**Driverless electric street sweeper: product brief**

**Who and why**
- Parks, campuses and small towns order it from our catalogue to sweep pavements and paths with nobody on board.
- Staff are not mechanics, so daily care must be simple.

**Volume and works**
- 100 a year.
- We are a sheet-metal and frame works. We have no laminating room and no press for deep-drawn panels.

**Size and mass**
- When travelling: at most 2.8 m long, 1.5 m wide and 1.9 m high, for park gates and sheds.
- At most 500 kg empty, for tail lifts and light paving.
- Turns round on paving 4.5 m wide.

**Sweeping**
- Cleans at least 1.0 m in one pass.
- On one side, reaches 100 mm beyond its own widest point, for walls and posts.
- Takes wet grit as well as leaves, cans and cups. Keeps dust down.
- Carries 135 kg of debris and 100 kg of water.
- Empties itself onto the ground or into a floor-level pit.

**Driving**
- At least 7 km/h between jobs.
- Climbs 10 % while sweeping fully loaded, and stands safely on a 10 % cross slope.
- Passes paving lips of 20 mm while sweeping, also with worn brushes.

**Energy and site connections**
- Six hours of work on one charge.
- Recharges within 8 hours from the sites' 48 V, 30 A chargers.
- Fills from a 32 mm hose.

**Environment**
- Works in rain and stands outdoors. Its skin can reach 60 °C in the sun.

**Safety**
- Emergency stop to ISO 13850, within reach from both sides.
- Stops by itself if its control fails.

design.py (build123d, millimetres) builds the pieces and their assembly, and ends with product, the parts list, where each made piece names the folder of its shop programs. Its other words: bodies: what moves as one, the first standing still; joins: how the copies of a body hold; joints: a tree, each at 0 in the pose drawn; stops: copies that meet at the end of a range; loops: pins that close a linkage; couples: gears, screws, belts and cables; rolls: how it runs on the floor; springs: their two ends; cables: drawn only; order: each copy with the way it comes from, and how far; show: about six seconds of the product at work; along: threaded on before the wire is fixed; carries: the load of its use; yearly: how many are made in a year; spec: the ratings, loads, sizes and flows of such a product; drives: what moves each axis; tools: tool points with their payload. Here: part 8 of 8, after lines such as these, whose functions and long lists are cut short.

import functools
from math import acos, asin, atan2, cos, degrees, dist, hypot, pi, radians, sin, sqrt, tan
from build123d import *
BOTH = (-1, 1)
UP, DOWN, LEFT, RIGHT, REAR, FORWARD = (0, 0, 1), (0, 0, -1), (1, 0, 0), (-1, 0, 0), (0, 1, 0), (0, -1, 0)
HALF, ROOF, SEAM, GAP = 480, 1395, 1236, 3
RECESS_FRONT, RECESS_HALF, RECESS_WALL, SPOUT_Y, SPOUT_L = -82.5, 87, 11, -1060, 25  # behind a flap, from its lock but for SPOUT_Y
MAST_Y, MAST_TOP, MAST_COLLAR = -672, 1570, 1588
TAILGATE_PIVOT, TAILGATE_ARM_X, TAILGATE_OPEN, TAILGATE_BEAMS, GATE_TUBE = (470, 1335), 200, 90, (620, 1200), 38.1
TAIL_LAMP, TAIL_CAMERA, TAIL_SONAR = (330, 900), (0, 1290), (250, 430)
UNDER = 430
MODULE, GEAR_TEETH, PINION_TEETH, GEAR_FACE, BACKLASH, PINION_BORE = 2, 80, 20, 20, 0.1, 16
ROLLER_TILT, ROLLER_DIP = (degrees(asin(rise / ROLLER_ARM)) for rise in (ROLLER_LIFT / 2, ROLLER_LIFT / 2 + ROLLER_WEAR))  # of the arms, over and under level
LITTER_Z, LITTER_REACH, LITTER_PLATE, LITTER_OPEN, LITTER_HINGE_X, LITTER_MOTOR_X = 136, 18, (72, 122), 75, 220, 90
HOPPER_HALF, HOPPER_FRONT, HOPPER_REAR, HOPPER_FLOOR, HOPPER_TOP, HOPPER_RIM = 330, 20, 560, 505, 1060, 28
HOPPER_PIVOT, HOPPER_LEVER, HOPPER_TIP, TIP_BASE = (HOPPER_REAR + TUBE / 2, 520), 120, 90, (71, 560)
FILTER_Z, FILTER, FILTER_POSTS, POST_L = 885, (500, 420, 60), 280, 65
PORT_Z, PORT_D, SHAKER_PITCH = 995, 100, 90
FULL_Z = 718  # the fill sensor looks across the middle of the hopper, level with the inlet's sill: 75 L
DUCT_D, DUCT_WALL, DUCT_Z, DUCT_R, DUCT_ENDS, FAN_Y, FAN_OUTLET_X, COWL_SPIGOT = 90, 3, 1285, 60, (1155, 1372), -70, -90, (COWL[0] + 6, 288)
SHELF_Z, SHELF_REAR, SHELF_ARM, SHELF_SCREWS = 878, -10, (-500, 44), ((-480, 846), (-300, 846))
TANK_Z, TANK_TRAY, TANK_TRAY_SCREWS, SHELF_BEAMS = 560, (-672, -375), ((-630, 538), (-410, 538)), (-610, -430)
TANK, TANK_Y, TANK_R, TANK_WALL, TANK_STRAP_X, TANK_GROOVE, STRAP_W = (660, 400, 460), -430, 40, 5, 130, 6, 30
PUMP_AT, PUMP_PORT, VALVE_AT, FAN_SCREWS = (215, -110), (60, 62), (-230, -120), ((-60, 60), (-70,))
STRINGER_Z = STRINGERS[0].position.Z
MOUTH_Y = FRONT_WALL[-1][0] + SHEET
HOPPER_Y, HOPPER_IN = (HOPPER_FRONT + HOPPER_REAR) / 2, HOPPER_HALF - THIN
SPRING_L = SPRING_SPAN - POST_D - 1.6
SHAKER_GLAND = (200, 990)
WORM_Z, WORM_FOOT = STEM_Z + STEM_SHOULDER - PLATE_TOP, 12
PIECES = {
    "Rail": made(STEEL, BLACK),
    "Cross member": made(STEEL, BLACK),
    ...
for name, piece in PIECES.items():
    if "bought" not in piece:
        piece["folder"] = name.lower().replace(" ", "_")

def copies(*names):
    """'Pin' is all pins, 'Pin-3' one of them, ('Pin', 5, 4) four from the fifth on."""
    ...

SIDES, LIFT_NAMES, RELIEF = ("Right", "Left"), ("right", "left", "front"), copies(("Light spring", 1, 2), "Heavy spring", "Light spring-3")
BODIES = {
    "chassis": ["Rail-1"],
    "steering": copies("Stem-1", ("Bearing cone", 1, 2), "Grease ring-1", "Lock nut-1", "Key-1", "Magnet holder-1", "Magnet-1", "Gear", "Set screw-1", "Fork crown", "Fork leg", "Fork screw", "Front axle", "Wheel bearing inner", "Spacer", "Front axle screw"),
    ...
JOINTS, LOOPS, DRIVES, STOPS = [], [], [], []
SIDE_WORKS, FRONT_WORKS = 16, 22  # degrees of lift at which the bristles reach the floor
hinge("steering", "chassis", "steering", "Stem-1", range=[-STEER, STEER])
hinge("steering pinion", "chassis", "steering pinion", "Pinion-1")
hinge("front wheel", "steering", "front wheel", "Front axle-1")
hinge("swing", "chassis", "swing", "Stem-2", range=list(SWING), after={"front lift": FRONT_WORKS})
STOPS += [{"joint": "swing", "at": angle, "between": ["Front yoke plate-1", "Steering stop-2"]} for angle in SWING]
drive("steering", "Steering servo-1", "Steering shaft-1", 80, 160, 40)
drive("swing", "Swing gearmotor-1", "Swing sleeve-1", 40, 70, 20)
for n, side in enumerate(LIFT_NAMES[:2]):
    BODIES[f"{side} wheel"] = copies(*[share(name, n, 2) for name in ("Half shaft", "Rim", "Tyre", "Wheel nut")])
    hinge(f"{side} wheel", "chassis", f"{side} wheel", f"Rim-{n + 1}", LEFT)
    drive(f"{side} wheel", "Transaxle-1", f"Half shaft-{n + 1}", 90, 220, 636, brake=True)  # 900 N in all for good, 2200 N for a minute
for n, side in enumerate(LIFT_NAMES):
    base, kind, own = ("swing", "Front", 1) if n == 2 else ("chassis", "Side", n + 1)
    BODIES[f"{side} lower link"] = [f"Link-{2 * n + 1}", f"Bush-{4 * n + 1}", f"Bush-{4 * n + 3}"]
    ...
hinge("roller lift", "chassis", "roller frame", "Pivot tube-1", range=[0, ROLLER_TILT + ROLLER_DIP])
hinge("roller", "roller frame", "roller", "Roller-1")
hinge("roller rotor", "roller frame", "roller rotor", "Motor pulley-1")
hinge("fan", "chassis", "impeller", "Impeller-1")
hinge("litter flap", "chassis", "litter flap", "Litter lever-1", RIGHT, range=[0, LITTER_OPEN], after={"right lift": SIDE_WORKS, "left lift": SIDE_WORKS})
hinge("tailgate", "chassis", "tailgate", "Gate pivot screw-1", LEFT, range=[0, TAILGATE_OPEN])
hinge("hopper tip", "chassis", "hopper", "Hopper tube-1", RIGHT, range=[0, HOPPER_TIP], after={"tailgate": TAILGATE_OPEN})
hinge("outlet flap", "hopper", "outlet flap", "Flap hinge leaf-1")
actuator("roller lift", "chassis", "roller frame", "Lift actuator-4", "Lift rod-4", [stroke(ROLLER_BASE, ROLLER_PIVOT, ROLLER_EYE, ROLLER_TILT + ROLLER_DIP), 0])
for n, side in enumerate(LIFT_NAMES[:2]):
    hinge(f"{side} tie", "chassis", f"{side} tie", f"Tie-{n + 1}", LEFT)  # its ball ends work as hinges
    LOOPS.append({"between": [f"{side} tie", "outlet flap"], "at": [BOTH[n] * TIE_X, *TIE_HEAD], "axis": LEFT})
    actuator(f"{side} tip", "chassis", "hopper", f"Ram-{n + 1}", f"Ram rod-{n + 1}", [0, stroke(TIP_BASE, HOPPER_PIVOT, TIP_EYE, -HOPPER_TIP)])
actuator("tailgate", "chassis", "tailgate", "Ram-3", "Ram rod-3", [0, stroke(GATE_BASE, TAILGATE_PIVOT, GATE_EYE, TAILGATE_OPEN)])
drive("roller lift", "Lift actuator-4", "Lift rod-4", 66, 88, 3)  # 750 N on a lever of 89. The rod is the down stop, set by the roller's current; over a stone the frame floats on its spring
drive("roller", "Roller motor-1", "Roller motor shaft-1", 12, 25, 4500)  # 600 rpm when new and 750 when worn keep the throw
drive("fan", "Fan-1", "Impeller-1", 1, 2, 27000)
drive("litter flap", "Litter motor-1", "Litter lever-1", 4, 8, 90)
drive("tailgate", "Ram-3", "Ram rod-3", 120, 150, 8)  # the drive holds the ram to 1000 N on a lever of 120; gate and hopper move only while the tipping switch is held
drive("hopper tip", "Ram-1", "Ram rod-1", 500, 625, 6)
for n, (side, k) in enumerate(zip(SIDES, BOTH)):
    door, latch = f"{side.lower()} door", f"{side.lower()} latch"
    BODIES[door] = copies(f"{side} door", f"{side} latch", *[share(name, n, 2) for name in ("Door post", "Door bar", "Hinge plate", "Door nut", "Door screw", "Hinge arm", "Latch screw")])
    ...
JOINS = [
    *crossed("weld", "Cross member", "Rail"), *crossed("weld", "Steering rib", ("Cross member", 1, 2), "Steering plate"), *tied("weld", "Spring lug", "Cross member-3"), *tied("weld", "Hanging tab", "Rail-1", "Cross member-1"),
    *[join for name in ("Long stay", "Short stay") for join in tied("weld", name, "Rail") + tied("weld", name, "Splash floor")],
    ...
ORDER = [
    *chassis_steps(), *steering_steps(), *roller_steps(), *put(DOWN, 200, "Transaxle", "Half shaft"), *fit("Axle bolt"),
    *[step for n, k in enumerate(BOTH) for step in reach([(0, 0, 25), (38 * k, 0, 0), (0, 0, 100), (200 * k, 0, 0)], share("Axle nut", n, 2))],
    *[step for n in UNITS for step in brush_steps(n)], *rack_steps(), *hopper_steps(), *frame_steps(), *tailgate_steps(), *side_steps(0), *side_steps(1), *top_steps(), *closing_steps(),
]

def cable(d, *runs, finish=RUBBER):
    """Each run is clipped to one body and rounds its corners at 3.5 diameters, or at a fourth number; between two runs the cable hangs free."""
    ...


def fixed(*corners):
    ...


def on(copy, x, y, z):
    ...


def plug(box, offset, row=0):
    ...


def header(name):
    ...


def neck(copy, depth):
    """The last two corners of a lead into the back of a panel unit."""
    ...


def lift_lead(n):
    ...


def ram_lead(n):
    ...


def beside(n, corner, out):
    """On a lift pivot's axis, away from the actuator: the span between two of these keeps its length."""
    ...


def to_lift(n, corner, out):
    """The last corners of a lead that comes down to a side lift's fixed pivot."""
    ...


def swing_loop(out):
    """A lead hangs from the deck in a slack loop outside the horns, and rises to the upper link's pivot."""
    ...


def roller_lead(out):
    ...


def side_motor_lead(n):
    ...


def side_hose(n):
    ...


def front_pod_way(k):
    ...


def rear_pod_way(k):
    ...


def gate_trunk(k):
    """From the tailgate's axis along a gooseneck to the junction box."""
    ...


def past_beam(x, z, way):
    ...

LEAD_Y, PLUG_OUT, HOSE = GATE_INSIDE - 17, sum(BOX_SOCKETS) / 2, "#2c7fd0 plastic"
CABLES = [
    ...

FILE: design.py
    cable(5, fixed(plug("Roller drive", 30), (370, -610, 545), (410, -610, 545), (410, -610, 480), (410, -260, 480), (355, -260, 480), (355, -260, 420), (355, -205, 420), (65, -205, 420),
          (65, -205, 370)), roller_lead(22)),
    cable(6, fixed(plug("Brush drive", 25), (370, -800, 525), (420, -800, 525), (420, -935, 525), (305, -935, 525), (305, -935, 420), (305, -820, 420), (-444, -820, 420), (-444, -820, 480),
          (-444, -665, 480), *to_lift(0, 1, 49)), side_motor_lead(0)),
    cable(6, fixed(plug("Brush drive", 0), (370, -825, 535), (465, -825, 535), (465, -565, 535), (395, -565, 535), (395, -615, 535), (395, -615, 480), (444, -615, 480), (444, -665, 480),
          *to_lift(1, 1, 49)), side_motor_lead(1)),
    cable(6, fixed(plug("Brush drive", -30), (370, -855, 535), (420, -855, 535), (420, -1125, 535), (-105, -1125, 535), (-105, -1125, 480)), swing_loop(62),
          ("front head", beside(2, 3, 62), beside(2, 3, 62) + (0, -55, 12), *[on("Front gearmotor-1", *at) for at in ((62, 80, 14), (80, -45, 30), (49, -45, 30))])),
    cable(5, fixed(plug("Actuator drive", -50), (370, -490, 990), (405, -490, 990), (405, -235, 990), (405, -235, 740), (325, -235, 740), (325, -235, 520), (325, -450, 520), (-305, -450, 520),
          (-305, -640, 520), (-305, -640, 420), (-360, -640, 420), (-360, -640, 370)), lift_lead(0)),
    cable(5, fixed(plug("Actuator drive", -35), (370, -475, 990), (410, -475, 990), (410, -400, 990), (360, -400, 990), (360, -400, 715), (360, -555, 715), (360, -555, 515), (360, -600, 515),
          (400, -600, 515), (400, -600, 475), (360, -600, 475), (360, -640, 475), (360, -640, 370)), lift_lead(1)),
    cable(5, fixed(plug("Actuator drive", -20), (370, -460, 1000), (410, -460, 1000), (410, -575, 1000), (360, -575, 1000), (360, -925, 1000), (360, -925, 515), (360, -1055, 515),
          (-92, -1055, 515), (-92, -1122, 515), (-92, -1122, 480)), ("swing", (-200, -1112, 255), (-293, -1112, 255), (-293, -1135, 255)), lift_lead(2)),
    cable(6, fixed(plug("Actuator drive", -5), (370, -445, 1015), (440, -445, 1015), (440, -1015, 1015), (440, -1015, 630), (-216, -1015, 630), (-216, -1015, 553),
          on("Swing gearmotor-1", 34, 152, WORM_Z + 32))),
    cable(5, fixed(plug("Actuator drive", 10), (370, -430, 1020), (445, -430, 1020), (445, -195, 1020), (445, -195, 570), (445, -150, 570), (-285, -150, 570), (-285, -150, 420)), lift_lead(3)),
    cable(6, fixed(plug("Actuator drive", 25), (370, -415, 1005), (370, -240, 1005), (370, -240, 810), (315, -240, 810), (315, -85, 810), (-325, -85, 810), (-325, -85, 520), (-375, -85, 520),
          (-375, 10, 520)), ram_lead(0)),
    cable(6, fixed(plug("Actuator drive", 40), (370, -400, 1015), (440, -400, 1015), (440, -120, 1015), (440, -120, 520), (375, -120, 520), (375, 10, 520)), ram_lead(1)),
    cable(6, fixed(plug("Actuator drive", 55), (370, -385, 1015), (420, -385, 1015), (420, 370, 1015), (420, 370, 725), (420, 470, 725), (420, 470, 750)), ram_lead(2)),
    cable(5, fixed(plug("Actuator drive", 70), (370, -370, 1015), (410, -370, 1015), (410, -260, 1015), (340, -260, 1015), (340, -650, 1015), (340, -650, 565), (340, -688, 565), (300, -688, 565),
          (300, -688, 241), on("Litter motor-1", 38, 0, 105))),
    # controller outputs
    cable(5, fixed(header("pump"), (-366, -735, 655), (-445, -735, 655), (-445, -195, 655), (-445, -195, 885), (100, -195, 885), (100, -110, 885), (100, -110, 924), on("Pump-1", -85, 0, 46))),
    cable(5, fixed(header("valves"), (-366, -720, 655), (-405, -720, 655), (-405, -120, 655), (-405, -120, 975), (-230, -120, 975), on("Valve-1", 0, 0, 74))),
    cable(5, fixed(header("shaker"), (-366, -705, 635), (-405, -705, 635), (-405, -75, 635), (435, -75, 635), (435, 500, 635), (435, 500, 470), (435, HOPPER_PIVOT[0], 470), (435, *HOPPER_PIVOT),
          (410, *HOPPER_PIVOT)), ("hopper", (345, 585, 600), (345, 590, SHAKER_GLAND[1]), (SHAKER_GLAND[0], 590, SHAKER_GLAND[1]), (SHAKER_GLAND[0], 430, SHAKER_GLAND[1]),
          on("Shaker-1", 0, 140, 42), on("Shaker-1", 0, 55, 42))),
    cable(5, fixed(header("headlamps"), (-366, -750, 655), (-405, -750, 655), (-405, -935, 655), (-300, -935, 655), (-300, -935, 694), *neck("Headlamp-1", 55))),
    cable(5, fixed(on("Headlamp-1", 20, 0, -55), (-280, -1200, 694), (300, -1200, 694), *neck("Headlamp-2", 55))),
    cable(5, fixed(header("beacon"), (-366, -765, 645), (-440, -765, 645), (-440, -1025, 645), (-440, -1025, 1209), (-400, -1025, 1209), (-400, -1138, 1209), *front_pod_way(-1))),
    cable(5, fixed(header("tail lamps"), (-366, -690, 645), (-440, -690, 645), (-440, -203, 645), (-440, -203, 1150), (-400, -203, 1310), (224, -203, 1310), (224, -120, STRINGER_Z),
          (224, 400, STRINGER_Z), (90, 400, STRINGER_Z), (90, *TAILGATE_PIVOT), (115, *TAILGATE_PIVOT)), gate_trunk(1)),
    # sensors and sounder
    cable(6, fixed(plug("Ethernet switch", -30), (-370, -550, 1005), (-370, -600, 1005), (-370, -600, 1185), (-370, -672, 1185), (0, -672, 1185), (0, MAST_Y, 1380), on("Lidar-1", 0, 0, 0))),
    cable(5, fixed(plug("Ethernet switch", -10), (-370, -530, 955), (-420, -530, 955), (-420, -1120, 955), (-420, -1120, 1136), (0, -1120, 1136), *neck("Window sensor-1", 60))),
    cable(5, fixed(plug("Ethernet switch", 30), (-370, -490, 1010), (-370, -205, 1010), (-40, -205, 1010), (-40, -205, 1335), (-40, 470, 1335), (-60, *TAILGATE_PIVOT)), gate_trunk(-1)),
    cable(5, fixed(plug("Satellite receiver", 0), (-370, -480, 630), (-370, -950, 630), (-370, -950, 1315), (0, -950, 1315), on("Antenna-1", 0, 0, -32))),
    cable(5, fixed(plug("Satellite receiver", 40), (-370, -440, 645), (-410, -440, 645), (-410, -265, 645), (-335, -265, 645), (-335, -265, 1355), (0, -265, 1355), (0, -8, 1355),
          on("Antenna-2", 0, 0, -32))),
    cable(5, fixed(plug("Computer", -50), (-370, -820, 860), (-370, -875, 860), (340, -875, 860), (340, -875, 1209), (340, -1138, 1209), *front_pod_way(1))),
    cable(5, fixed(plug("Computer", 60), (-370, -710, 920), (-415, -710, 920), (-415, -450, 920), (-415, -400, 945), (-415, 495, 945), (-415, 495, 1209), *rear_pod_way(-1))),
    cable(5, fixed(plug("Computer", 85), (-370, -685, 915), (-410, -685, 915), (-395, -155, 915), (400, -155, 915), (400, -155, 1209), (400, 495, 1209), *rear_pod_way(1))),
    cable(5, fixed(plug("Computer", -70), (-370, -840, 900), (-370, -950, 900), (-64, -950, 900), (-64, -950, 981), *neck("Camera-1", 40))),
    cable(5, fixed(plug("Computer", -85), (-370, -855, 915), (-370, -905, 915), (-370, -905, 981), (-370, -950, 981), (64, -950, 981), *neck("Camera-2", 40))),
    cable(4, fixed(plug("Computer", -100), (-370, -870, 925), (-400, -870, 925), (-400, -1220, 925), (-151, -1220, 925), (-151, -1220, 983), *neck("Microphone-1", 20))),
    cable(4, fixed(on("Microphone-1", 0, -6, -16), on("Microphone-1", 0, -22, -16), (-152, -1270, 950), (-152, -1220, 950), (151, -1220, 950), (151, -1220, 983), *neck("Microphone-2", 20))),
    cable(4, fixed(plug("Computer", -115), (-370, -885, 920), (-400, -885, 920), (-400, -1255, 920), (-146, -1255, 920), (-146, -1255, 688), *neck("Sonar-3", 26))),
    cable(4, fixed(on("Sonar-3", 0, 11, -20), on("Sonar-3", 0, 27, -20), (-147, -1311, 735), (-147, -1265, 735), (146, -1265, 735), (146, -1265, 688), *neck("Sonar-4", 26))),
    cable(4, fixed(plug("Computer", 30), (-370, -740, 915), (-430, -740, 915), (-430, -450, 915), (-430, -400, 945), (-430, 245, 945), (-430, 245, 723), (-462, 245, 723), on("Sonar-1", -11, 0, -18))),
    cable(4, fixed(on("Sonar-1", 0, -11, -18), (-462, 335, 750), (-462, 430, 750), (-462, 430, 500), (462, 430, 500), (462, 430, 770), (462, 335, 770), on("Sonar-2", 0, 11, -18))),
    cable(4, fixed(plug("Computer", 45), (-370, -725, 915), (-370, -625, 915), (-370, -625, 1185), (-230, -625, 1185), (-230, -470, 1185), on("Level sensor-1", 0, 0, 20))),
    cable(4, fixed(plug("Computer", 73), (-370, -697, 905), (-400, -697, 905), (-388, -68, 905), (-388, -68, 625), (428, -68, 625), (428, 492, 625), (428, 492, 480), (428, HOPPER_PIVOT[0], 480),
          (428, HOPPER_PIVOT[0], 512), (410, HOPPER_PIVOT[0], 512)), ("hopper", (345, 570, 600), (345, 570, FULL_Z), on("Fill sensor-1", 11, 0, -16))),
    cable(4, fixed(plug("Computer", 15), (-370, -755, 900), (-400, -755, 900), (-400, -1055, 900), (-185, -1055, 900), (-185, -1055, 402), (150, -1055, 402), on("Sounder-1", 0, 0, -26))),
    # in the tailgate
    *[cable(5, ("tailgate", (k * 60, LEAD_Y, TAIL_LAMP[1]), (k * (TAIL_LAMP[0] - 11), LEAD_Y, TAIL_LAMP[1]))) for k in BOTH],
    *[cable(4, ("tailgate", (k * 20, LEAD_Y, TAIL_LAMP[1] - 40), *past_beam(k * 20, TAILGATE_BEAMS[0], -1), (k * 20, LEAD_Y, TAIL_SONAR[1]),
          (k * (TAIL_SONAR[0] - 11), LEAD_Y, TAIL_SONAR[1]))) for k in BOTH],
    cable(4, ("tailgate", (0, LEAD_Y, TAIL_LAMP[1] + 40), *past_beam(0, TAILGATE_BEAMS[1], 1), (0, LEAD_Y, TAIL_CAMERA[1] - 11))),
    # water; each hose has a clip at both ends
    cable(40, fixed(on("Water inlet-1", 0, 0, -75), on("Water inlet-1", 0, 0, -228), on("Filler elbow-1", 0, -160, 27), on("Filler elbow-1", 0, -60, 27)), finish=HOSE),  # falls all the way from the neck to the tank
    *[cable(16, fixed(on(spout, 0, 0, SPOUT_L), bend, (bend.X, bend.Y, UNDER)), finish=HOSE) for spout in copies("Spout") for bend in [on(spout, 0, 0, 85)]],  # each recess drains through the splash floor
    cable(12, fixed(on("Tank fitting-2", 0, 0, 18), (0, -530, 1180), (0, -600, 1180), (0, -690, 1180), (0, -690, 895), (240, -690, 895), (240, -925, 895), (240, -925, 410)), finish=HOSE),  # the vent rises above the neck
    cable(12, fixed(on("Tank fitting-1", 0, 0, 18), (-240, -570, 430), (-240, -480, 430), (-240, -480, 520), (-240, -615, 520), (-240, -615, 402), on("Drain cock-1", 0, 0, -26)), finish=HOSE),
    cable(8, fixed(on("Tank fitting-3", 0, 0, -9), on("Tank fitting-3", 0, 0, -170), on("Tank fitting-3", 0, 0, -170) + (0, 0, TANK_Z + 12 - SHELF_Z - PUMP_PORT[1])), finish=HOSE),  # reaches the tank's floor
    cable(12, fixed(on("Tank fitting-3", 0, 0, 18), on("Pump-1", PUMP_PORT[0], -55, PUMP_PORT[1])), finish=HOSE),
    cable(8, fixed(on("Pump-1", PUMP_PORT[0], 55, PUMP_PORT[1]), (275, -25, 940), (275, -25, 1000), (60, -25, 1000), (60, -25, 895), (-145, -25, 895), (-145, -120, 895), on("Valve-1", 55, 0, 17)),
          finish=HOSE),
    cable(8, fixed(on("Valve-1", -34, 30, 18), (-264, -60, 896), (-374, -60, 896), (-374, -60, 705), (-374, -405, 705), (-374, -405, 475), (-450, -405, 475), (-450, -645, 475),
          *to_lift(0, 0, 55)), side_hose(0), finish=HOSE),
    cable(8, fixed(on("Valve-1", 34, 30, 18), (-196, -15, 896), (398, -15, 896), (398, -15, 530), (398, -395, 530), (398, -395, 430), (456, -395, 430), (450, -645, 430), *to_lift(1, 0, 55)),
          side_hose(1), finish=HOSE),
    cable(8, fixed(on("Valve-1", 0, 30, 18), (-230, -50, 896), (-360, -50, 896), (-360, -50, 810), (-360, -595, 810), (-360, -595, 590), (-360, -1135, 590), (-115, -1135, 590),
          (-115, -1135, 480)), swing_loop(50), ("front head", beside(2, 3, 50), beside(2, 3, 50) + (0, -70, 14), (-198, -1499, 378), (-262, -1499, 380), (-262, -1508, 450), (-243, -1585, 505),
          (-195, -1645, 495), on("Jet-3", 0, 0, 55), on("Jet-3", 0, 0, 30)), finish=HOSE),
]

LIFTED = dict.fromkeys(("right lift", "left lift", "front lift", "roller lift"), 0)
spinning = lambda turns: {"right brush": 360 * turns, "left brush": -360 * turns, "front brush": 360 * turns, "roller": -720 * turns, "fan": 1440 * turns}

product = {
    "name": "Driverless electric street sweeper",
    "yearly": 100,
    "pieces": PIECES,
    "bodies": BODIES,
    "joins": JOINS,
    "joints": JOINTS,
    "stops": STOPS,
    "loops": LOOPS,
    "couples": [
        {"follows": "steering pinion", "drive": "steering", "ratio": -GEAR_TEETH / PINION_TEETH, "between": ["Pinion-1", "Gear-1"]},
        {"follows": "roller rotor", "drive": "roller", "between": ["Motor pulley-1", "Roller pulley-1"], "belt": "Belt-1"},
    ],
    "springs": [{"copy": spring, "from": [fast, list(on(spring, 0, 0, 0))], "to": [moves, list(on(spring, 0, 0, SPRING_L))]}
                for spring, fast, moves in zip(RELIEF, ("chassis", "chassis", "swing", "chassis"), ("right head", "left head", "front head", "roller frame"))],
    # The steering angle caps the speed at 1.5 m/s2 sideways: 8 km/h to 16 degrees, 4.5 km/h at 40, 3.3 km/h at full lock.
    "drives": DRIVES,
    "rolls": {"along": FORWARD, "wheels": [["right wheel", "Tyre-1"], ["left wheel", "Tyre-2"], ["front wheel", "Front tyre-1"]]},
    "tools": [{"on": "Tub-1", "at": [0, HOPPER_Y, 680], "payload_kg": 135}, {"on": "Tank-1", "at": [0, TANK_Y, TANK_Z + TANK[2] / 2], "payload_kg": 100}],
    "carries": [{"on": ["Tub-1"], "newtons": 1350}, {"on": ["Tank-1"], "newtons": 1000}],
    "cables": CABLES,
    "order": ORDER,
    "show": [
        {"move": {"right lift": SIDE_WORKS, "left lift": SIDE_WORKS, "front lift": FRONT_WORKS, "roller lift": 2 * ROLLER_TILT - 0.5}, "seconds": 1},
        {"move": {"roll": 700, "swing": -35, "litter flap": LITTER_OPEN, **spinning(2)}, "seconds": 2, "steady": True},
        {"move": {"roll": 1100, "swing": 15, "steering": 35, "litter flap": 0, **spinning(3)}, "seconds": 1.5, "steady": True},
        {"move": {**LIFTED, "swing": 0, "steering": 0, "tailgate": TAILGATE_OPEN}, "seconds": 1.5},
        {"move": {"hopper tip": 85}, "seconds": 1.5},
    ],
    "spec": {
        "grams": 400000,
        "size": [2460, 1310, 1695],
        "volts": 48,
        "watts": 3500,  # on a slope with everything running; 1100 on average
        "run_hours": 6,
        "flows": [
            {"of": "water", "in": list(on("Filler elbow-1", 0, -50, 27)), "out": list(on("Tank fitting-3", 0, 0, 10)), "bore": 6},
            {"of": "air", "in": [0, -430, 420], "out": [0, HOPPER_Y, FILTER_Z - 40], "bore": 100},  # from the roller to the baffle under the filter
            {"of": "air", "in": [0, HOPPER_FRONT + 60, PORT_Z], "out": [0, MOUTH_Y + 4, PORT_Z], "bore": 80},  # from over the filter to the fan
            {"of": "air", "in": [FAN_OUTLET_X, FAN_Y, DUCT_ENDS[0]], "out": [*COWL_SPIGOT, ROOF - 10], "bore": 80},  # from the fan out through the roof
        ],
    },
}
